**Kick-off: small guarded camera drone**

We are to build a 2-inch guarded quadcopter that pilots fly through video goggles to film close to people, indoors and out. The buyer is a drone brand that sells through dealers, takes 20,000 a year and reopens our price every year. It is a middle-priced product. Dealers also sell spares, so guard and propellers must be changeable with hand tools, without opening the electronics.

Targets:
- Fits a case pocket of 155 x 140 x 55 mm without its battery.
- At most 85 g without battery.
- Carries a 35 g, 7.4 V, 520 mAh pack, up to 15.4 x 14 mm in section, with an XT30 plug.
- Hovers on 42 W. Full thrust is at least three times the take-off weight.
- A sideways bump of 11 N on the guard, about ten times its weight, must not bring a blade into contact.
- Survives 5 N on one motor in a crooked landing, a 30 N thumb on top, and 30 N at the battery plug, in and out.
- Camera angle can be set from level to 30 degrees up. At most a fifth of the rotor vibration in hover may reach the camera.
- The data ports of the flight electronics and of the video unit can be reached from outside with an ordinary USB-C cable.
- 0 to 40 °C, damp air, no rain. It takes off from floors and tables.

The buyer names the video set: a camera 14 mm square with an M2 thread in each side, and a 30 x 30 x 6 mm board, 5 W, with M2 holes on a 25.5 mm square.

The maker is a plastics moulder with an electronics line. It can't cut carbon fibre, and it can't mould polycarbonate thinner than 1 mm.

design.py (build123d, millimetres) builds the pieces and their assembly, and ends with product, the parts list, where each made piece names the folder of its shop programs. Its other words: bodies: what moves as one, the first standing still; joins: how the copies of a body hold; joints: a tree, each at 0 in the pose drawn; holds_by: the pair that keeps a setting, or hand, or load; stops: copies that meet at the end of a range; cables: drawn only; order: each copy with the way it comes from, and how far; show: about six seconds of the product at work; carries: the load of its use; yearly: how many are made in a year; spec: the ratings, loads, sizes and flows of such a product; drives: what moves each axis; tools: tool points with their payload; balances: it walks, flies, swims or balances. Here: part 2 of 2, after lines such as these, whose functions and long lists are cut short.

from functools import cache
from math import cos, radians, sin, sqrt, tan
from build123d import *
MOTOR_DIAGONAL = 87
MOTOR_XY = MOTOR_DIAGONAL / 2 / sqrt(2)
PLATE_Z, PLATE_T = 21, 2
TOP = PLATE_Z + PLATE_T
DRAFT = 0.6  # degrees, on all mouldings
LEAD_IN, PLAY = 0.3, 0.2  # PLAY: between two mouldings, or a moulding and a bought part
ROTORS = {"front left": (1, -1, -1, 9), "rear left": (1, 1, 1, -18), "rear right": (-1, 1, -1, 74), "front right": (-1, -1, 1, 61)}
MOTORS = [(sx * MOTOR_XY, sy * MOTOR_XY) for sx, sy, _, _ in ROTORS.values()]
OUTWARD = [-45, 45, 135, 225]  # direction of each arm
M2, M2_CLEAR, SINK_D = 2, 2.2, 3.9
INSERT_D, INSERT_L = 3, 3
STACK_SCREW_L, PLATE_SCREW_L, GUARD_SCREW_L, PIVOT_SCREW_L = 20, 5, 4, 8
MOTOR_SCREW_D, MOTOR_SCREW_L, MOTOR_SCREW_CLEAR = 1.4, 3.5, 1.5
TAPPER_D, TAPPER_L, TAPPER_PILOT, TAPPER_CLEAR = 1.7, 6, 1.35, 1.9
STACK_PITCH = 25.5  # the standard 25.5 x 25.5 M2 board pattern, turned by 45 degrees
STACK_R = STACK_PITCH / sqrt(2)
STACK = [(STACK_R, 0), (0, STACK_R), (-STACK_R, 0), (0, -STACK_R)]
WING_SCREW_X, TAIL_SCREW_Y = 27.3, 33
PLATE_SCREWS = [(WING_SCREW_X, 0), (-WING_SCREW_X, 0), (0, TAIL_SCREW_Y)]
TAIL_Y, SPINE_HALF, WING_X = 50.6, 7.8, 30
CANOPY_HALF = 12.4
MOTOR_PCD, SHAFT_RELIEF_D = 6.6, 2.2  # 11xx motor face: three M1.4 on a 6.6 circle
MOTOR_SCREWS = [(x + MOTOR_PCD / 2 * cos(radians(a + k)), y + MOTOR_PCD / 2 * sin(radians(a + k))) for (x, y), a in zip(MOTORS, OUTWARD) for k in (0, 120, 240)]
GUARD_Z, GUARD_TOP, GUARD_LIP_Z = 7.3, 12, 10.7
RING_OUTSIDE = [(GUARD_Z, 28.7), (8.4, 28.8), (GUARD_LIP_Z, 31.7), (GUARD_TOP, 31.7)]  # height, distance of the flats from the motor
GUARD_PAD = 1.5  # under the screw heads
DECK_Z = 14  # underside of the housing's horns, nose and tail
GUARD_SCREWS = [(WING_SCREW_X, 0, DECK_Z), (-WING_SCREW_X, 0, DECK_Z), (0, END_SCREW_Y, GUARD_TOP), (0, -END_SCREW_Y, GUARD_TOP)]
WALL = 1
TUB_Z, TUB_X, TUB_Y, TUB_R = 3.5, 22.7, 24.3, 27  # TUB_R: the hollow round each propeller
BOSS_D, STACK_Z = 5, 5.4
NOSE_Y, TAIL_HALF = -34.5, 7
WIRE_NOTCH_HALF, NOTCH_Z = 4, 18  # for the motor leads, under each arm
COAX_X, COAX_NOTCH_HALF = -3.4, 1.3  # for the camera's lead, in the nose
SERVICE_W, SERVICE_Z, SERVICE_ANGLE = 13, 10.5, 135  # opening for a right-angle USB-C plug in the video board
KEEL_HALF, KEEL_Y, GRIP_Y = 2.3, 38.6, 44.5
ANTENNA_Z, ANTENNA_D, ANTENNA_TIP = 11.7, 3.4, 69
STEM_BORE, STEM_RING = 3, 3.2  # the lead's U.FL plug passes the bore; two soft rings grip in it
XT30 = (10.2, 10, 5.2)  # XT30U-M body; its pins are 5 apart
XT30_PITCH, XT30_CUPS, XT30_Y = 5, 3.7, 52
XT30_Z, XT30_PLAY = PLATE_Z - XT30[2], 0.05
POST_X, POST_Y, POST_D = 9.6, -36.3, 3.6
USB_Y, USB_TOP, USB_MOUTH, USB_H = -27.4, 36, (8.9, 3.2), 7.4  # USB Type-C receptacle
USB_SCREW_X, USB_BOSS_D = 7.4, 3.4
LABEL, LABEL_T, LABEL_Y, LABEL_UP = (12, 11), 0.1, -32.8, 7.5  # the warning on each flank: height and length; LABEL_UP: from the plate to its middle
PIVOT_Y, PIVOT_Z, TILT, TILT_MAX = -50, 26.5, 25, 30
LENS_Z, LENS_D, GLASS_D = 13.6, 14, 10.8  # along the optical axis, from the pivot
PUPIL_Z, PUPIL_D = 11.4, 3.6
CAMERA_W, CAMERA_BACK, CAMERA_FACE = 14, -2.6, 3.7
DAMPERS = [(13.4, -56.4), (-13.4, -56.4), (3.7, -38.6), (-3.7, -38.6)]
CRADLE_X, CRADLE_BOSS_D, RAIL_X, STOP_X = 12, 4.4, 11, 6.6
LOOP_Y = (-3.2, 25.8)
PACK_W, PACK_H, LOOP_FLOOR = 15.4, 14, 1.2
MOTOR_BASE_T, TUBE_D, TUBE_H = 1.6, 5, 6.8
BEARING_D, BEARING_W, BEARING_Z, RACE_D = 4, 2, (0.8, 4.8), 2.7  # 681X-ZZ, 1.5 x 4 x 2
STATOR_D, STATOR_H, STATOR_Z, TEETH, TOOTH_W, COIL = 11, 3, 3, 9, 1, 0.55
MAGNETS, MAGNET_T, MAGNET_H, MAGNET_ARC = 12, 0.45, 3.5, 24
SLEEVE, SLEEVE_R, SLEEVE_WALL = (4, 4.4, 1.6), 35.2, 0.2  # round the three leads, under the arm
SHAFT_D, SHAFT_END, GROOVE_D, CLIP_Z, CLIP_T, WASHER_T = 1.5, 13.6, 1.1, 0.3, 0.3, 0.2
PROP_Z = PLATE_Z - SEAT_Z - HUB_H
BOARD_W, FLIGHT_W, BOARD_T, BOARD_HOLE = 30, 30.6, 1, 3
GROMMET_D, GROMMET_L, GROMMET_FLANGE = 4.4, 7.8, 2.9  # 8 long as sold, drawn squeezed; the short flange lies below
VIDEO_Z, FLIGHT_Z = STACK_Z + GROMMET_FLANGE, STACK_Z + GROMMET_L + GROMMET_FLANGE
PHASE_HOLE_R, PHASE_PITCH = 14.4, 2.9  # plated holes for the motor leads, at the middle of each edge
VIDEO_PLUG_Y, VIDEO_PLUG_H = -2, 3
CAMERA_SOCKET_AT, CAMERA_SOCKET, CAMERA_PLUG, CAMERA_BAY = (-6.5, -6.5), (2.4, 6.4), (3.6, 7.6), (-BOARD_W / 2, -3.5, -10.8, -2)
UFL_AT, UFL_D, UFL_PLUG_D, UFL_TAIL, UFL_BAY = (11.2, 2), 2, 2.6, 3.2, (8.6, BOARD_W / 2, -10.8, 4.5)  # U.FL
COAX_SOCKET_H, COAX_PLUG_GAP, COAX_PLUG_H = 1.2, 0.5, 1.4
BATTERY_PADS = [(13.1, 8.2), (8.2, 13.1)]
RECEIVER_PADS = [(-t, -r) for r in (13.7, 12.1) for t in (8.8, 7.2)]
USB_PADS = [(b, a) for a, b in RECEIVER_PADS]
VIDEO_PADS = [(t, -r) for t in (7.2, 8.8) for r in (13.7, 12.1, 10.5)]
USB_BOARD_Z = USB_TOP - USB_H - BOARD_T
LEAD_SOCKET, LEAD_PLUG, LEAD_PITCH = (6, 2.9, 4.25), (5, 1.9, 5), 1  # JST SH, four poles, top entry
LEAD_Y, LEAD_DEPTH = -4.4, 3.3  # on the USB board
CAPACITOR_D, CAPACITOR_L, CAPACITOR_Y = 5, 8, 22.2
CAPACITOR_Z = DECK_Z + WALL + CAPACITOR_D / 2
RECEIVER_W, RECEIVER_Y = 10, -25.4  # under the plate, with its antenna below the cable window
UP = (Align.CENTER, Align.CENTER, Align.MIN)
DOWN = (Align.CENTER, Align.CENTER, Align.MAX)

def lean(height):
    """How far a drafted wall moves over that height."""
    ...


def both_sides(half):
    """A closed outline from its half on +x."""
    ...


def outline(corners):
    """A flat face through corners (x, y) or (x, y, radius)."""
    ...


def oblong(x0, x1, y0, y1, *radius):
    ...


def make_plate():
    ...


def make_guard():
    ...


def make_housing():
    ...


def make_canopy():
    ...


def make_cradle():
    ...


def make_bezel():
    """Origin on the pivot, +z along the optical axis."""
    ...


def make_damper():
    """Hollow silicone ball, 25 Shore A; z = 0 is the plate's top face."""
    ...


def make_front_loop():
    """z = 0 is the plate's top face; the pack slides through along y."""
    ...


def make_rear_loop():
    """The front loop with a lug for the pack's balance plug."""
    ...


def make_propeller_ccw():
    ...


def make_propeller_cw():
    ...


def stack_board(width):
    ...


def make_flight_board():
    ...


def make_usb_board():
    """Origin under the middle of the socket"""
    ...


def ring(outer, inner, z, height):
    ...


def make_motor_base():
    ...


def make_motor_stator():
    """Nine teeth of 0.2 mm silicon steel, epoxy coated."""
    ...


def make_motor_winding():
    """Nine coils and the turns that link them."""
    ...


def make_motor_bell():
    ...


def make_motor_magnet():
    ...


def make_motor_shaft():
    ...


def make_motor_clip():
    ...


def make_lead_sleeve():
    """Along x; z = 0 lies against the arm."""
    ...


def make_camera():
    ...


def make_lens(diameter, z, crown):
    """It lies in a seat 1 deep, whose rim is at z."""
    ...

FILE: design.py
def make_video_board():
    """30 x 30 x 6 with a shield on each face; its USB-C socket looks along +y."""
    with BuildPart() as unit:
        with BuildSketch(Plane.XY.offset(-2.5)):
            RectangleRounded(BOARD_W - 1.6, BOARD_W - 1.6, 1)
            with GridLocations(STACK_PITCH + 1, STACK_PITCH + 1, 2, 2):
                RectangleRounded(6.6, 6.6, 2, mode=Mode.SUBTRACT)
        extrude(amount=6)
        with BuildSketch():
            add([oblong(*CAMERA_BAY), oblong(*UFL_BAY)])
        extrude(amount=-2.5, mode=Mode.SUBTRACT)
        add(stack_board(BOARD_W))
        with Locations(CAMERA_SOCKET_AT):
            Box(*CAMERA_SOCKET, COAX_SOCKET_H, align=DOWN)
        with Locations(UFL_AT):
            Cylinder(UFL_D / 2, COAX_SOCKET_H, align=DOWN)
        with BuildSketch(Plane.XZ.offset(-BOARD_W / 2)):
            with Locations((0, -1.4)):
                SlotOverall(*USB_MOUTH)
        extrude(amount=7)
        with BuildSketch(Plane.XZ.offset(-BOARD_W / 2)):
            with Locations((0, -1.4)):
                SlotOverall(USB_MOUTH[0] - 0.6, USB_MOUTH[1] - 0.6)
                Rectangle(6.6, 0.7, mode=Mode.SUBTRACT)
        extrude(amount=6, mode=Mode.SUBTRACT)
        with Locations((0, VIDEO_PLUG_Y, BOARD_T)):
            add(make_video_plug(0), mode=Mode.SUBTRACT)
    return unit.part


def make_video_plug(grip=0.02):
    """Six poles at 1 mm, with a key on each end; without its grip, the socket's mouth."""
    with BuildPart() as plug:
        with BuildSketch():
            add(outline(both_sides([(3.1 + grip, -1), (3.1 + grip, 0.2), (3.6, 0.2), (3.6, 1)])))
        extrude(amount=VIDEO_PLUG_H)
    return plug.part


def make_camera_plug(grip=0.02):
    """The shell on the camera's micro-coaxial lead, which leaves toward -x; z = 0 is the board's face."""
    with BuildPart() as plug:
        with Locations((0, 0, -COAX_PLUG_GAP)):
            Box(*CAMERA_PLUG, COAX_PLUG_H, align=DOWN)
        Box(CAMERA_SOCKET[0] - 2 * grip, CAMERA_SOCKET[1], COAX_SOCKET_H, align=DOWN, mode=Mode.SUBTRACT)
    return plug.part


def make_antenna_plug(grip=0.02):
    """U.FL; its lead leaves toward -y, and z = 0 is the board's face."""
    with BuildPart() as plug:
        with BuildSketch(Plane.XY.offset(-COAX_PLUG_GAP)):
            Circle(UFL_PLUG_D / 2)
            Rectangle(1.4, UFL_TAIL, align=(Align.CENTER, Align.MAX))
        extrude(amount=-COAX_PLUG_H)
        Cylinder(UFL_D / 2 - grip, COAX_SOCKET_H, align=DOWN, mode=Mode.SUBTRACT)
    return plug.part


def make_usb_socket():
    with BuildPart() as socket:
        with BuildSketch():
            SlotOverall(*USB_MOUTH)
        extrude(amount=USB_H)
        with BuildSketch(Plane.XY.offset(USB_H)):
            SlotOverall(USB_MOUTH[0] - 0.6, USB_MOUTH[1] - 0.6)
            Rectangle(6.6, 0.7, mode=Mode.SUBTRACT)
        extrude(amount=-6, mode=Mode.SUBTRACT)
    return socket.part


def make_lead_plug(grip=0.02):
    """z = 0 is its tip; a rib on one face keys it. Without its grip, the socket's mouth."""
    wide, thick, long = LEAD_PLUG
    with BuildPart() as plug:
        Box(wide + 2 * grip, thick, long, align=DOWN)
        with Locations((0, thick / 2, 0)):
            Box(1, 0.5, long, align=DOWN)
    return plug.part


def make_lead_socket():
    with BuildPart() as socket:
        Box(*LEAD_SOCKET, align=DOWN)
        with Locations((0, 0, LEAD_DEPTH - LEAD_SOCKET[2])):
            add(make_lead_plug(0), mode=Mode.SUBTRACT)
    return socket.part


def make_xt30():
    """z = 0 is its underside, y = 0 its mouth. The square side, toward +x, is plus; the rounded side is minus."""
    wide, long, high = XT30
    with BuildPart() as plug:
        with BuildSketch(Plane.XZ):
            add(outline([(-wide / 2, 0, 1.6), (wide / 2, 0, 0.4), (wide / 2, high, 0.4), (-wide / 2, high, 1.6)]))
        extrude(amount=long)
        with BuildSketch(Plane.XZ):
            add(outline([(0.6 - wide / 2, 0.6, 1.2), (wide / 2 - 0.6, 0.6), (wide / 2 - 0.6, high - 0.6), (0.6 - wide / 2, high - 0.6, 1.2)]))
        extrude(amount=5, mode=Mode.SUBTRACT)
        with BuildSketch(Plane.XZ.offset(0.6)):  # pins and solder cups
            with Locations((XT30_PITCH / 2, high / 2), (-XT30_PITCH / 2, high / 2)):
                Circle(1)
        extrude(amount=long + XT30_CUPS - 0.6)
    return plug.part


def make_antenna():
    with BuildPart() as antenna:
        Cylinder(STEM_BORE / 2 - 0.05, TAIL_Y - 0.3 - GRIP_Y, align=DOWN)
        with Locations((0, 0, -2.1), (0, 0, -4.9)):
            Cone(STEM_BORE / 2 - 0.05, STEM_RING / 2, 0.6, align=DOWN)
            Cylinder(STEM_RING / 2, 1.7, align=UP)
        Cylinder(ANTENNA_D / 2, ANTENNA_TIP - TAIL_Y, align=UP)
        fillet(antenna.edges().group_by(Axis.Z)[-1], 0.7)
        Cylinder(ANTENNA_D / 2 + 0.5, 2, align=UP)
    return antenna.part


def make_receiver():
    with BuildPart() as receiver:
        Box(RECEIVER_W, RECEIVER_W, 0.8, align=UP)
        with Locations((0, 1, 0.8)):
            Box(7.4, 4, 0.8, align=UP)
        with Locations((0, -3.6, 0.8)):
            Box(5.2, 2, 1.2, align=UP)  # ceramic antenna
    return receiver.part


def make_capacitor():
    with BuildPart() as can:
        Cylinder(CAPACITOR_D / 2, CAPACITOR_L, align=UP)
        fillet(can.edges().filter_by(GeomType.CIRCLE), 0.4)
    return can.part


def make_grommet():
    with BuildPart() as grommet:
        add(ring(GROMMET_D, M2, 0, GROMMET_L))
        add(ring(GROMMET_D, BOARD_HOLE, GROMMET_FLANGE, BOARD_T), mode=Mode.SUBTRACT)
        chamfer([e for e in grommet.edges().filter_by(GeomType.CIRCLE) if e.radius > M2 and abs(e.center().Z - GROMMET_L / 2) > GROMMET_L / 2 - LEAD_IN], LEAD_IN)
    return grommet.part


def make_warning_label():
    """z = 0 lies against the canopy's flank, and x runs down it."""
    with BuildPart() as label:
        with BuildSketch():
            RectangleRounded(*LABEL, 1)
        extrude(amount=LABEL_T)
    return label.part


# ---------------------------------------------------------------- bought: screws
def countersunk_screw(length):
    """M2 with a 90 degree head and a 1.3 socket; z = 0 is the top of the head."""
    with BuildPart() as screw:
        Cylinder(M2 / 2, length, align=DOWN)
        chamfer(screw.edges().group_by(Axis.Z)[0], 0.2)
        Cone(M2 / 2, SINK_D / 2, (SINK_D - M2) / 2, align=DOWN)
        with BuildSketch():
            RegularPolygon(0.65, 6, major_radius=False)
        extrude(amount=-0.8, mode=Mode.SUBTRACT)
    return screw.part


def headed_screw(d, length, head, high, dome, key=None, point=0.2):
    """key: across the flats of its socket; without it, a cross recess."""
    with BuildPart() as screw:
        Cylinder(head / 2, high, align=UP)
        fillet(screw.edges().group_by(Axis.Z)[-1], dome)
        Cylinder(d / 2, length, align=DOWN)
        chamfer(screw.edges().group_by(Axis.Z)[0], point)
        with BuildSketch(Plane.XY.offset(high)):
            if key:
                RegularPolygon(key / 2, 6, major_radius=False)
            else:
                Rectangle(0.55 * head, 0.14 * head)
                Rectangle(0.14 * head, 0.55 * head)
        extrude(amount=-0.6 * high, mode=Mode.SUBTRACT)
    return screw.part


# ---------------------------------------------------------------- places
FLIP = Rot(180, 0, 0)
MOTOR_PLACES = [Pos(x, y, PLATE_Z) * Rot(0, 0, a) * FLIP for (x, y), a in zip(MOTORS, OUTWARD)]
PROP_PLACES = {sense: [Pos(sx * MOTOR_XY, sy * MOTOR_XY, PROP_Z) * Rot(0, 0, a) for sx, sy, s, a in ROTORS.values() if s == sense] for sense in (1, -1)}
FLIGHT_PLACE = Pos(0, 0, FLIGHT_Z) * Rot(0, 0, 45)
VIDEO_PLACE = Pos(0, 0, VIDEO_Z) * Rot(0, 0, SERVICE_ANGLE - 90)
LEAD_PLACE = Pos(0, USB_Y + LEAD_Y, USB_BOARD_Z + LEAD_DEPTH - LEAD_SOCKET[2])
CAMERA_PLACE = Pos(0, PIVOT_Y, PIVOT_Z) * Rot(90 - TILT, 0, 0)
INSERT_PLACES = [*(Pos(x, y, STACK_Z) for x, y in STACK), *(Pos(x, y, PLATE_Z) for x, y in PLATE_SCREWS), *(Pos(x, y, z) * FLIP for x, y, z in GUARD_SCREWS)]

if __name__ == "__main__":
    base, stator, winding, bell, magnet, shaft, clip = make_motor_base(), make_motor_stator(), make_motor_winding(), make_motor_bell(), make_motor_magnet(), make_motor_shaft(), make_motor_clip()
    outer_ring, inner_ring = ring(BEARING_D, RACE_D + 0.06, 0, BEARING_W), ring(RACE_D, SHAFT_D, 0, BEARING_W)
    washer, insert = ring(RACE_D - 0.2, SHAFT_D, CLIP_Z + CLIP_T, WASHER_T), ring(INSERT_D, M2, -INSERT_L, INSERT_L)
    sleeve, grommet, label = make_lead_sleeve(), make_grommet(), make_warning_label()
    stack_screw, plate_screw = countersunk_screw(STACK_SCREW_L), countersunk_screw(PLATE_SCREW_L)
    guard_screw = headed_screw(M2, GUARD_SCREW_L, 3.8, 2, 0.2, key=1.5)
    pivot_screw = headed_screw(M2, PIVOT_SCREW_L, 3.5, 1.3, 0.9, key=1.3)
    motor_screw = headed_screw(MOTOR_SCREW_D, MOTOR_SCREW_L, 2.5, 0.8, 0.6)
    tapper = headed_screw(TAPPER_D, TAPPER_L, 3.2, 1.4, 0.6, point=0.6)
    assembly = Compound(children=[
        Pos(0, 0, PLATE_Z) * make_plate(),  # Main plate-1
        Pos() * make_guard(),  # Guard-1
        Pos() * make_housing(),  # Lower housing-1
        Pos() * make_canopy(),  # Canopy-1
        Pos() * make_cradle(),  # Cradle-1
        CAMERA_PLACE * make_bezel(),  # Camera bezel-1
        CAMERA_PLACE * make_camera(),  # Camera-1
        CAMERA_PLACE * make_lens(GLASS_D, LENS_Z, 1),  # Lens-1
        CAMERA_PLACE * make_lens(PUPIL_D, PUPIL_Z, 0.8),  # Inner lens-1
        *[Pos(x, y, TOP) * make_damper() for x, y in DAMPERS],  # Damper
        Pos(0, LOOP_Y[0], TOP) * make_front_loop(),  # Front loop-1
        Pos(0, LOOP_Y[1], TOP) * make_rear_loop(),  # Rear loop-1
        *[place * make_propeller_cw() for place in PROP_PLACES[-1]],  # Propeller CW
        *[place * make_propeller_ccw() for place in PROP_PLACES[1]],  # Propeller CCW
        *[place * base for place in MOTOR_PLACES],  # Motor base
        *[place * stator for place in MOTOR_PLACES],  # Motor stator
        *[place * winding for place in MOTOR_PLACES],  # Motor winding
        *[place * Pos(0, 0, z) * outer_ring for place in MOTOR_PLACES for z in BEARING_Z],  # Bearing outer ring
        *[place * Pos(0, 0, z) * inner_ring for place in MOTOR_PLACES for z in BEARING_Z],  # Bearing inner ring
        *[place * bell for place in MOTOR_PLACES],  # Motor bell
        *[place * Rot(0, 0, 360 / MAGNETS * k) * magnet for place in MOTOR_PLACES for k in range(MAGNETS)],  # Motor magnet
        *[place * shaft for place in MOTOR_PLACES],  # Motor shaft
        *[place * washer for place in MOTOR_PLACES],  # Motor washer
        *[place * clip for place in MOTOR_PLACES],  # Motor clip
        *[Rot(0, 0, a) * Pos(SLEEVE_R, 0, PLATE_Z) * sleeve for a in OUTWARD],  # Lead sleeve
        FLIGHT_PLACE * make_flight_board(),  # Flight board-1
        VIDEO_PLACE * make_video_board(),  # Video board-1
        VIDEO_PLACE * Pos(0, VIDEO_PLUG_Y, BOARD_T) * make_video_plug(),  # Video plug-1
        VIDEO_PLACE * Pos(*CAMERA_SOCKET_AT) * make_camera_plug(),  # Camera plug-1
        VIDEO_PLACE * Pos(*UFL_AT) * make_antenna_plug(),  # Antenna plug-1
        *[Pos(x, y, STACK_Z + level * GROMMET_L) * grommet for level in (0, 1) for x, y in STACK],  # Grommet
        Pos(0, USB_Y, USB_BOARD_Z) * make_usb_board(),  # USB board-1
        Pos(0, USB_Y, USB_BOARD_Z + BOARD_T) * make_usb_socket(),  # USB socket-1
        Pos(0, USB_Y + LEAD_Y, USB_BOARD_Z) * make_lead_socket(),  # Lead socket-1
        LEAD_PLACE * make_lead_plug(),  # Lead plug-1
        Pos(0, XT30_Y, XT30_Z) * make_xt30(),  # Battery plug-1
        Pos(0, TAIL_Y, ANTENNA_Z) * Rot(-90, 0, 0) * make_antenna(),  # Antenna-1
        Pos(0, RECEIVER_Y, PLATE_Z) * Rot(0, 180, 0) * make_receiver(),  # Receiver-1
        Pos(0, CAPACITOR_Y, CAPACITOR_Z) * Rot(-90, 0, 0) * make_capacitor(),  # Capacitor-1
        *[Pos(side * (CANOPY_HALF - lean(LABEL_UP)), LABEL_Y, TOP + LABEL_UP) * Rot(0, side * (90 - DRAFT), 0) * label for side in (1, -1)],  # Warning label
        *[place * insert for place in INSERT_PLACES],  # Insert
        *[Pos(x, y, TOP) * stack_screw for x, y in STACK],  # Stack screw
        *[Pos(x, y, TOP) * plate_screw for x, y in PLATE_SCREWS],  # Plate screw
        *[Pos(x, y, z - GUARD_PAD) * FLIP * guard_screw for x, y, z in GUARD_SCREWS],  # Guard screw
        *[Pos(x, y, TOP) * motor_screw for x, y in MOTOR_SCREWS],  # Motor screw
        *[Pos(side * CRADLE_X, PIVOT_Y, PIVOT_Z) * Rot(0, side * 90, 0) * pivot_screw for side in (1, -1)],  # Pivot screw
        *[Pos(side * x, y, z) * FLIP * tapper for x, y, z in ((POST_X, POST_Y, PLATE_Z), (USB_SCREW_X, USB_Y, USB_BOARD_Z)) for side in (1, -1)],  # Canopy screw
    ])


# ---------------------------------------------------------------- product
MOTOR = "brushless outrunner motor 1103, 14000 KV, 2S, 8 A peak, shaft 1.5, leads 24 AWG"
CAMERA = "wide-angle 4K camera module, 159 degrees, 1/2 inch sensor"
TORQUE_PER_AMP, STEADY_AMPS, PEAK_AMPS, LOADED_RPM = 0.00068, 4, 8, 36000  # at 8 A a rotor lifts 0.9 N; it hovers at 20000 rpm
PROPELLERS = ["Propeller CW-1", "Propeller CCW-1", "Propeller CW-2", "Propeller CCW-2"]
ABOVE, BELOW = [0, 0, 1], [0, 0, -1]
OPTICAL_AXIS = [0, -cos(radians(TILT)), sin(radians(TILT))]


def copies(piece, first, last):
    return [f"{piece}-{k}" for k in range(first, last + 1)]


def stator_parts(n):
    return [f"Motor base-{n}", f"Motor stator-{n}", f"Motor winding-{n}", *copies("Bearing outer ring", 2 * n - 1, 2 * n)]


def rotor_parts(n):
    return [f"Motor bell-{n}", f"Motor shaft-{n}", f"Motor washer-{n}", f"Motor clip-{n}", *copies("Bearing inner ring", 2 * n - 1, 2 * n), *copies("Motor magnet", MAGNETS * (n - 1) + 1, MAGNETS * n)]


def moulded(folder, material="PA6", finish="#1c1c1e plastic"):
    return {"folder": folder, "material": material, "finish": finish}


def bought(name, material, finish, grams, **more):
    return {"bought": name, "material": material, "finish": finish, "grams": grams, **more}


def thread(male, d, pitch, start, end):
    return {"male": male, "d": d, "pitch": pitch, "from": list(start), "to": list(end)}


def at(place, *point):
    return [round(v, 2) for v in (place * Pos(*point)).position]


def wire(d, colour, *way):
    """way: (point, direction) on the frame, or (body, point, direction)."""
    return {"d": d, "finish": f"{colour} rubber", "through": [[p[0] if len(p) == 3 else "frame", list(p[-2]), list(p[-1])] for p in way]}


def pose(place, point, way):
    """A point and a direction that are given in a piece's coordinates."""
    return at(place, *point), at(Rot(*place.orientation), *way)


def phase_wires():
    wires, under_arm, inward = [], PLATE_Z - SLEEVE[2] / 2, (-1, 0, 0)
    for angle in OUTWARD:
        for k in (-1, 0, 1):
            lane, hole = 1.15 * k, PHASE_PITCH * k
            way = [((MOTOR_DIAGONAL / 2 - 3.6, lane, PLATE_Z - STATOR_Z + COIL + 0.6), (-1, 0, 0.7)), ((SLEEVE_R + 1.2, lane, under_arm), inward), ((22.5, lane, under_arm), inward),
                   ((PHASE_HOLE_R + 3.3, 0.85 * hole, under_arm), (-1, 0.25 * k, 0)), ((PHASE_HOLE_R, hole, FLIGHT_Z + BOARD_T), (-0.05, 0, -1))]
            wires.append(wire(1.1, "black", *(pose(Rot(0, 0, angle), *step) for step in way)))
    return wires


def supply_wires():
    wires, level, forward = [], XT30_Z + XT30[2] / 2, (0, -1, 0)
    for side, colour, pad in zip((1, -1), ("red", "black"), BATTERY_PADS):
        x, y, z = at(FLIGHT_PLACE, *pad, BOARD_T)
        wires.append(wire(1.7, colour, ((side * XT30_PITCH / 2, XT30_Y - XT30[1] - XT30_CUPS, level), (side * 0.15, -1, 0)), ((side * 3.8, TAIL_SCREW_Y, level), (side * 0.15, -1, 0)), ((side * 4.6, 26, level - 0.6), forward),
                          ((side * 3.9, 19.5, level + 0.3), (-side * 0.1, -1, 0)), ((x, y, z + 0.7), (0, -1, -0.35))))
        wires.append(wire(0.5, colour, ((side * 1.5, CAPACITOR_Y, z + 0.3), (side * 0.4, -1, 0)), ((side * 2.7, STACK_R, z + 0.3), (side * 0.2, -1, 0)), ((x, y + 0.8, z + 0.2), (side * 0.4, -1, 0))))
    return wires


def signal_wires():
    wires, back, colours, lanes = [], (0, 1, 0), ("red", "black", "white", "yellow"), (3.4, 4.6, 2.8, 4)
    for k, pad in enumerate(RECEIVER_PADS):
        x, y, z = at(FLIGHT_PLACE, *pad, BOARD_T)
        wires.append(wire(0.5, colours[k], ((4.4, RECEIVER_Y - 4.2 + (1, 3, 0, 2)[k], PLATE_Z - 0.8), (0, 0.3, -1)), ((lanes[k], RECEIVER_Y + 2.4, z + 0.4), back), ((lanes[k], y - 2.2, z + 2.1), back), ((x, y, z), BELOW)))
    for k, pad in enumerate(USB_PADS):  # they swing out to the left, for slack
        x, y, z = at(FLIGHT_PLACE, *pad, BOARD_T)
        start = at(LEAD_PLACE, (-1.5, 1.5, 0.5, -0.5)[k] * LEAD_PITCH, 0, -LEAD_PLUG[2])
        wires.append(wire(0.5, colours[k], (start, BELOW), ((start[0], start[1], PLATE_Z - 1.5), BELOW), ((start[0] + 1.2, start[1] + 3.4, z - 0.3), (0.2, 1, 0)), ((0.8 - lanes[k], -22, z + 0.8), (-0.6, 1, 0.3)),
                          ((-lanes[k], y - 2.2, z + 2.1), back), ((x, y, z), BELOW)))
    mouth = BOARD_T + VIDEO_PLUG_H
    level, board = mouth + 1.7, FLIGHT_Z - VIDEO_Z
    harness = list(zip(VIDEO_PADS, ("red", "black", "white", "grey", "brown", "yellow")))  # poles 1 to 6 of the plug go to holes 1 to 6
    for k, ((x, y), colour) in enumerate(reversed(harness)):  # a service loop between the boards
        pin, radius, (cx, cy) = k - 2.5, 6 - 0.55 * k, (3.8, 4)
        way = [((pin, VIDEO_PLUG_Y, mouth), ABOVE), ((pin, VIDEO_PLUG_Y + 1.7, level), back), ((cx - radius, cy, level), back), ((cx, cy + radius, level), (1, 0, 0)), ((cx + radius, cy, level), (0, -1, 0)),
               ((cx + radius, -6, level), (0, -1, 0)), ((x, y, board), ABOVE)]
        wires.append(wire(0.5, colour, *(pose(VIDEO_PLACE, *step) for step in way)))
    return wires

def coaxial_leads():
    floor, plug, under, edge, forward = DECK_Z + WALL, -1.4, TUB_Z + WALL + 0.65 - VIDEO_Z, BOARD_W / 2 + 0.9, (0, -1, 0)
    (x, y), leads = CAMERA_SOCKET_AT, []
    for lane in (0.42, -0.42):  # supply and data
        side = COAX_X + lane
        leads.append(wire(0.8, "black", ("camera", at(CAMERA_PLACE, side, -4.5, CAMERA_BACK), [-v for v in OPTICAL_AXIS]), ((side, -41, NOTCH_Z - 0.6), (0, 1, 0)), ((side, NOSE_Y + 0.5, NOTCH_Z + 0.7), (0, 1, 0)),
                          ((side, -23, floor + 0.7), (0, 1, -0.2)), pose(VIDEO_PLACE, (-edge, -9.3 - lane, 1), BELOW), pose(VIDEO_PLACE, (2.4 - edge, -9 - lane, plug), (1, 0.25, 0)),
                          pose(VIDEO_PLACE, (x - CAMERA_PLUG[0] / 2, y - 1 - lane, plug), (1, 0.15, 0))))
    x, y = UFL_AT
    loop = [((8.9, edge, 1.5), BELOW), ((8.9, edge, under + 2.6), BELOW), ((8.6, edge - 2.6, under), (-0.2, -1, 0)), ((3.5, 4.5, under), (-1, -1, 0)), ((-2, -4, under), forward), ((4, -11, under), (1, 0, 0)),
            ((x - 0.7, -6.5, under + 0.1), (0.4, 1, 0.1)), ((x, y - UFL_TAIL, plug), (0, 1, 0.1))]  # the antenna's service loop lies under the video board
    return [*leads, wire(0.8, "black", ((0, GRIP_Y + 0.3, ANTENNA_Z), forward), ((0, KEEL_Y + 0.2, floor + 0.6), forward), ((-3.2, TAIL_SCREW_Y, floor + 0.5), forward), ((-3.3, 22.5, floor + 0.5), (-0.1, -1, 0)),
                         *(pose(VIDEO_PLACE, *step) for step in loop))]


product = {
    "name": "2-inch guarded FPV quadcopter",
    "yearly": 20000,
    "balances": True,
    "pieces": {
        "Main plate": {"folder": "main_plate", "material": "phenolic laminate", "finish": "#2a2a2c plastic"},
        "Guard": moulded("guard", "PA6-GF30"),
        "Lower housing": moulded("lower_housing"),
        "Canopy": moulded("canopy"),
        "Cradle": moulded("cradle"),
        "Camera bezel": moulded("camera_bezel"),
        "Damper": moulded("damper", "silicone", "black rubber"),
        "Front loop": moulded("front_loop", "TPU"),
        "Rear loop": moulded("rear_loop", "TPU"),
        "Propeller CW": moulded("propeller_cw", "PA6", "#c4c4c6 plastic"),  # translucent grey nylon for both hands, since the shop moulds PC no thinner than 1 mm
        "Propeller CCW": moulded("propeller_ccw", "PA6", "#c4c4c6 plastic"),
        "Flight board": {"folder": "flight_board", "material": "FR4", "finish": "black plastic"},
        "USB board": {"folder": "usb_board", "material": "FR4", "finish": "black plastic"},
        "Motor base": bought(MOTOR, "aluminium 7075", "black anodised", 0.25, threads=[
            thread(False, MOTOR_SCREW_D, 0.3, at(Rot(0, 0, a), MOTOR_PCD / 2, 0, 0), at(Rot(0, 0, a), MOTOR_PCD / 2, 0, MOTOR_BASE_T)) for a in (0, 120, 240)]),
        "Motor stator": bought(MOTOR, "silicon steel", "#2f7d32 paint", 0.85),
        "Motor winding": bought(MOTOR, "copper", "copper", 0.55),
        "Bearing outer ring": bought(MOTOR, "bearing steel", "steel", 0.08),
        "Bearing inner ring": bought(MOTOR, "bearing steel", "steel", 0.04),
        "Motor bell": bought(MOTOR, "aluminium and steel", "black anodised", 0.85),
        "Motor magnet": bought(MOTOR, "neodymium", "nickel", 0.03),
        "Motor shaft": bought(MOTOR, "hardened steel", "steel", 0.19),
        "Motor washer": bought(MOTOR, "brass", "brass", 0.005),
        "Motor clip": bought(MOTOR, "spring steel", "blackened steel", 0.01),
        "Camera": bought(CAMERA, "aluminium", "black anodised", 6.4, threads=[thread(False, M2, 0.4, (side * CAMERA_W / 2, 0, 0), (side * (CAMERA_W / 2 - 4), 0, 0)) for side in (1, -1)]),
        "Lens": bought(CAMERA, "glass", "clear", 0.35),
        "Inner lens": bought(CAMERA, "glass", "#3f8a9c plastic", 0.04),  # coated glass
        "Video board": bought("digital video transmitter 5.8 GHz, 3.7 to 13.2 V, 5 W, 30 x 30 x 6, holes 25.5", "aluminium shields on laminate", "aluminium", 5.2),
        "Video plug": bought("harness plug, 6 poles, 1 mm", "PA66", "white plastic", 0.1),
        "Camera plug": bought("micro-coaxial board plug on the camera's 50 mm lead", "stainless steel", "steel", 0.1),
        "Antenna plug": bought("U.FL plug on the antenna's 90 mm lead", "brass", "brass", 0.05),
        "Receiver": bought("2.4 GHz control receiver 5 V 0.1 A, ceramic antenna, 10 x 10", "laminate", "dark green plastic", 0.5),  # it wears a shrink sleeve
        "Antenna": bought("sleeved dipole antenna 5.8 GHz", "rubber sleeve on coaxial cable", "black rubber", 0.8),
        "Battery plug": bought("XT30U-M plug, 15 A, 30 A peak", "PA66 and gilded brass", "#e8b820 plastic", 1),
        "Capacitor": bought("polymer capacitor 220 uF 16 V, 5 x 8", "aluminium", "aluminium", 0.4),
        "Lead sleeve": bought("heat-shrink sleeve 3 mm, 4 long", "polyolefin", "black plastic", 0.01),
        "Warning label": bought("self-adhesive label 11 x 12, black on yellow: KEEP FINGERS, FACES AND HAIR FROM ROTORS. DISARM BEFORE REACHING IN.", "polyester", "#e8b820 plastic", 0.02),
        "USB socket": bought("USB-C receptacle, upright, 16 poles", "stainless steel", "blackened steel", 0.6),
        "Lead socket": bought("JST SH socket, 4 poles, 1 mm, top entry", "PA66", "#e8e0c8 plastic", 0.1),
        "Lead plug": bought("JST SH plug, 4 poles, 1 mm", "PA66", "white plastic", 0.04),
        "Grommet": bought("board grommet M2 for a 3 mm hole, 4.4 x 8", "silicone", "black rubber", 0.1),
        "Insert": {"bought": "INSERT M2x3"},
        "Stack screw": bought("countersunk socket screw M2x20, small head, with thread lock patch", "steel", "blackened steel", 0.5, threads=[thread(True, M2, 0.4, (0, 0, -1), (0, 0, -STACK_SCREW_L))]),
        "Plate screw": bought("countersunk socket screw M2x5, small head, with thread lock patch", "steel", "blackened steel", 0.14, threads=[thread(True, M2, 0.4, (0, 0, -1), (0, 0, -PLATE_SCREW_L))]),
        "Guard screw": {"bought": "ISO4762 M2x4", "finish": "blackened steel"},  # with a thread lock patch
        "Motor screw": bought("round head screw M1.4x3.5, cross recess, with thread lock patch", "steel", "blackened steel", 0.06, threads=[thread(True, MOTOR_SCREW_D, 0.3, (0, 0, 0), (0, 0, -MOTOR_SCREW_L))]),
        "Pivot screw": bought("button head socket screw M2x8 with thread lock patch", "steel", "blackened steel", 0.25, threads=[thread(True, M2, 0.4, (0, 0, 0), (0, 0, -PIVOT_SCREW_L))]),
        "Canopy screw": {"bought": "TAPPING 1.7x6", "finish": "blackened steel"},
    },
    "bodies": {
        "frame": ["Main plate-1"],
        **{f"{name} rotor": [*rotor_parts(n), PROPELLERS[n - 1]] for n, name in enumerate(ROTORS, 1)},
        "camera": ["Camera-1", "Lens-1", "Inner lens-1", "Camera bezel-1", "Pivot screw-1", "Pivot screw-2"],
    },
    "joints": [
        *({"name": name, "type": "hinge", "on": "frame", "moves": f"{name} rotor", "at": [x, y, PLATE_Z], "axis": ABOVE} for name, (x, y) in zip(ROTORS, MOTORS)),
        {"name": "camera tilt", "type": "hinge", "on": "frame", "moves": "camera", "at": [0, PIVOT_Y, PIVOT_Z], "axis": [-1, 0, 0], "range": [-TILT, TILT_MAX - TILT], "holds_by": ["Cradle-1", "Camera bezel-1"]},  # the two pivot screws clamp the cradle's cheeks on the bezel's pads
    ],
    "stops": [{"joint": "camera tilt", "at": end, "between": ["Camera bezel-1", "Cradle-1"]} for end in (-TILT, TILT_MAX - TILT)],
    "drives": [{"joint": name, "by": [f"Motor stator-{n}", f"Motor bell-{n}"], "rated": TORQUE_PER_AMP * STEADY_AMPS, "peak": TORQUE_PER_AMP * PEAK_AMPS, "speed": 6 * LOADED_RPM, "brake": False}
               for n, name in enumerate(ROTORS, 1)],
    "tools": [{"on": "Front loop-1", "at": [0, LOOP_Y[0], TOP + LOOP_FLOOR + PACK_H / 2], "payload_kg": 0.035}],  # the craft has no tool: this is the 2S 520 mAh pack, which is sold apart
    "carries": [{"on": ["Front loop-1", "Rear loop-1"], "newtons": 3.4}],  # ten times the pack's weight
    "joins": [
        *([insert, "Lower housing-1", "press"] for insert in copies("Insert", 1, len(INSERT_PLACES))),  # knurled, and melted in with a hot tip
        ["Antenna-1", "Lower housing-1", "press"],  # pushed in by hand, and held by its two soft rings
        *([taped, "Main plate-1", "glue"] for taped in ("Receiver-1", *copies("Lead sleeve", 1, 4))),  # double-sided tape
        *([label, "Canopy-1", "glue"] for label in copies("Warning label", 1, 2)),  # self-adhesive
        ["Battery plug-1", "Main plate-1", "glue"],  # epoxy over its whole back; the tail shuts it in from below
        ["USB socket-1", "USB board-1", "solder"], ["Lead socket-1", "USB board-1", "solder"],
        # the four plugs hold by their contacts and friction locks, and pull out by hand
        *([plug, "Video board-1", "press"] for plug in ("Video plug-1", "Camera plug-1", "Antenna plug-1")), ["Lead plug-1", "Lead socket-1", "press"],
        # grommets, dampers and loops have no sprung barb: the soft flanges are pulled through their holes, and the loops' feet, wetted with alcohol, are squeezed through their slots
        *([f"Grommet-{n}", "Video board-1" if n < 5 else "Flight board-1", "snap"] for n in range(1, 9)),
        *([damper, other, "snap"] for damper in copies("Damper", 1, 4) for other in ("Main plate-1", "Cradle-1")),
        ["Front loop-1", "Main plate-1", "snap"], ["Rear loop-1", "Main plate-1", "snap"],
        *([prop, f"Motor shaft-{n}", "press"] for n, prop in enumerate(PROPELLERS, 1)),
    ],
    # Rails
    #   VBAT  2S pack through the XT30 and two 20 AWG wires, 7.4 V (8.7 full), 6 A in hover, 27 A for seconds: four motor bridges, their gate drivers, video board, both regulators.
    #         Plus is the pin on the XT30's square side. The flight processor limits the duty to 80 %, which holds each motor to 8 A and the pack under the plug's 30 A
    #   5 V   regulator on the flight board or the USB socket, each through a diode, 0.3 A: receiver, 3.3 V regulator
    #   3.3 V regulator on the flight board, 0.2 A: flight processor, gyro, four motor processors, current amplifier
    # Loads and sensors
    #   each motor   8 A peak, from a bridge of three complementary pairs (12 A over 10 A, each upper gate on a push-pull driver); no brake or encoder, the idle phase is read back.
    #                Its three 24 AWG leads are soldered into plated holes, since no plug of this size bears the current
    #   video board  by the six-wire harness and a keyed plug, in the usual order of digital video units: 1 VBAT, 2 ground, 3 its RX, 4 its TX, 5 ground, 6 SBUS.
    #                Camera and antenna plug into its underside
    #   receiver     5 V, ground and a serial pair, by four wires;  gyro: on the flight board
    #   USB socket   four wires and a keyed plug; a TVS array clamps the data pair under the socket, and another where the lead enters the flight board
    # Stop: the radio's disarm switch or a lost link shuts the four bridges; pulling the XT30 cuts everything.
    # There is no fuse, as a blown one would drop the craft: the flight processor reads the pack's voltage and current, and warns the pilot.
    "cables": [*supply_wires(), *phase_wires(), *signal_wires(), *coaxial_leads()],
    "order": [  # everything is built and wired on the plate; the housing closes it last
        {"group": "pod", "steps": [
            {"group": "eye", "steps": [{"put": ["Camera bezel-1"]}, {"put": ["Camera-1", "Lens-1", "Inner lens-1"], "from": [-v for v in OPTICAL_AXIS], "travel": 22}]},
            {"put": ["Cradle-1"]}, {"put": ["@eye"], "from": OPTICAL_AXIS, "travel": 22},
            {"put": ["Pivot screw-1"], "from": [1, 0, 0], "travel": 14}, {"put": ["Pivot screw-2"], "from": [-1, 0, 0], "travel": 14}]},
        {"group": "hood", "steps": [
            {"group": "port", "steps": [{"put": ["USB board-1"]}, {"put": ["USB socket-1"], "from": ABOVE, "travel": 6}, {"put": ["Lead socket-1"], "from": BELOW, "travel": 6}]},
            {"put": ["Canopy-1"]}, {"put": ["@port"], "from": BELOW, "travel": 16}, {"put": copies("Canopy screw", 3, 4), "from": BELOW, "travel": 12},
            {"put": ["Warning label-1"], "from": [1, 0, 0], "travel": 8}, {"put": ["Warning label-2"], "from": [-1, 0, 0], "travel": 8}]},
        {"put": ["Main plate-1"]},
        {"put": ["Front loop-1", "Rear loop-1", *copies("Damper", 1, 4)], "from": ABOVE, "travel": 8},
        {"put": ["@pod"], "from": ABOVE, "travel": 22},  # the camera's lead goes round the plate's front edge
        {"put": ["@hood"], "from": ABOVE, "travel": 26},
        {"put": copies("Canopy screw", 1, 2), "from": BELOW, "travel": 12},
        *({"put": [*stator_parts(n), *rotor_parts(n)], "from": BELOW, "travel": 10} for n in range(1, 5)),
        {"put": copies("Motor screw", 1, len(MOTOR_SCREWS)), "from": ABOVE, "travel": 8},
        {"put": copies("Lead sleeve", 1, 4), "from": BELOW, "travel": 2},
        {"put": copies("Stack screw", 1, 4), "from": ABOVE, "travel": 42},  # they guide both boards, whose grommets grip them; the plate now lies on its back in a nest
        {"group": "flight", "steps": [{"put": ["Flight board-1"]}, {"put": copies("Grommet", 5, 8), "from": ABOVE, "travel": 12}]},  # its five pigtails are soldered on at the bench
        {"put": ["@flight"], "from": BELOW, "travel": 20},  # the motor leads are pushed through its edge and soldered on the open face
        {"put": ["Lead plug-1"], "from": BELOW, "travel": 6},
        {"put": ["Receiver-1"], "from": [0, -0.3, -1], "travel": 8},
        {"put": ["Battery plug-1", "Capacitor-1"], "from": BELOW, "travel": 12},
        {"group": "video", "steps": [{"put": ["Video board-1"]}, {"put": copies("Grommet", 1, 4), "from": ABOVE, "travel": 12}, {"put": ["Video plug-1"], "from": ABOVE, "travel": 5}]},
        {"put": ["@video"], "from": BELOW, "travel": 12},  # the harness has a loop for this
        {"group": "tub", "steps": [
            {"put": ["Lower housing-1"]},
            {"put": copies("Insert", 1, 7), "from": ABOVE, "travel": 22},
            {"put": copies("Insert", 8, 11), "from": BELOW, "travel": 20},
            {"put": ["Antenna-1"], "from": [0, 1, 0], "travel": 12}]},
        {"put": ["Camera plug-1", "Antenna plug-1"], "from": BELOW, "travel": 3},  # the housing lies beside the plate, on the loop of the antenna's lead
        {"put": ["@tub"], "from": BELOW, "travel": 22},  # the stack screws are now turned into its inserts, only snug, since they pass through soft grommets
        {"put": copies("Plate screw", 1, 3), "from": ABOVE, "travel": 42},
        {"put": PROPELLERS, "from": BELOW, "travel": 16},  # a pin through the plate's relief hole backs each shaft, so that the bearings take none of the push
        {"put": ["Guard-1"], "from": BELOW, "travel": 22},
        {"put": copies("Guard screw", 1, 4), "from": BELOW, "travel": 18},
    ],
    "show": [
        {"move": {"camera tilt": -TILT}, "seconds": 0.8},
        {"move": {"camera tilt": 0}, "seconds": 0.8},
        {"move": {name: 360 * sense for name, (_, _, sense, _) in ROTORS.items()}, "seconds": 1.2},
        {"move": {name: 3240 * sense for name, (_, _, sense, _) in ROTORS.items()}, "seconds": 3.4, "steady": True},
    ],
    "spec": {"size": [125, 137, 47], "grams": 75, "volts": 7.4, "watts": 42, "loads": [  # watts: in hover
        {"on": "Guard-1", "newtons": 11, "way": [-1, 0, 0], "at": [MOTOR_XY + RING_OUTSIDE[-1][1], MOTOR_XY, GUARD_LIP_Z]},  # a bump of ten times the take-off weight
        {"on": "Main plate-1", "newtons": 5, "way": ABOVE, "at": [MOTOR_XY, -MOTOR_XY, PLATE_Z]},  # full thrust is 0.9 N; this is a rotor set down on an edge
        {"on": "Canopy-1", "newtons": 30, "way": BELOW, "at": [0, -42, 45.2]},  # a thumb
        {"on": "USB socket-1", "newtons": 20, "way": BELOW, "at": [0, USB_Y, USB_TOP]},  # the most that a USB Type-C plug takes
        {"on": "Battery plug-1", "newtons": 30, "way": [0, -1, 0], "at": [0, XT30_Y, XT30_Z + XT30[2] / 2]},  # plugging in
        {"on": "Battery plug-1", "newtons": 30, "way": [0, 1, 0], "at": [0, XT30_Y, XT30_Z + XT30[2] / 2]}]},  # unplugging
}
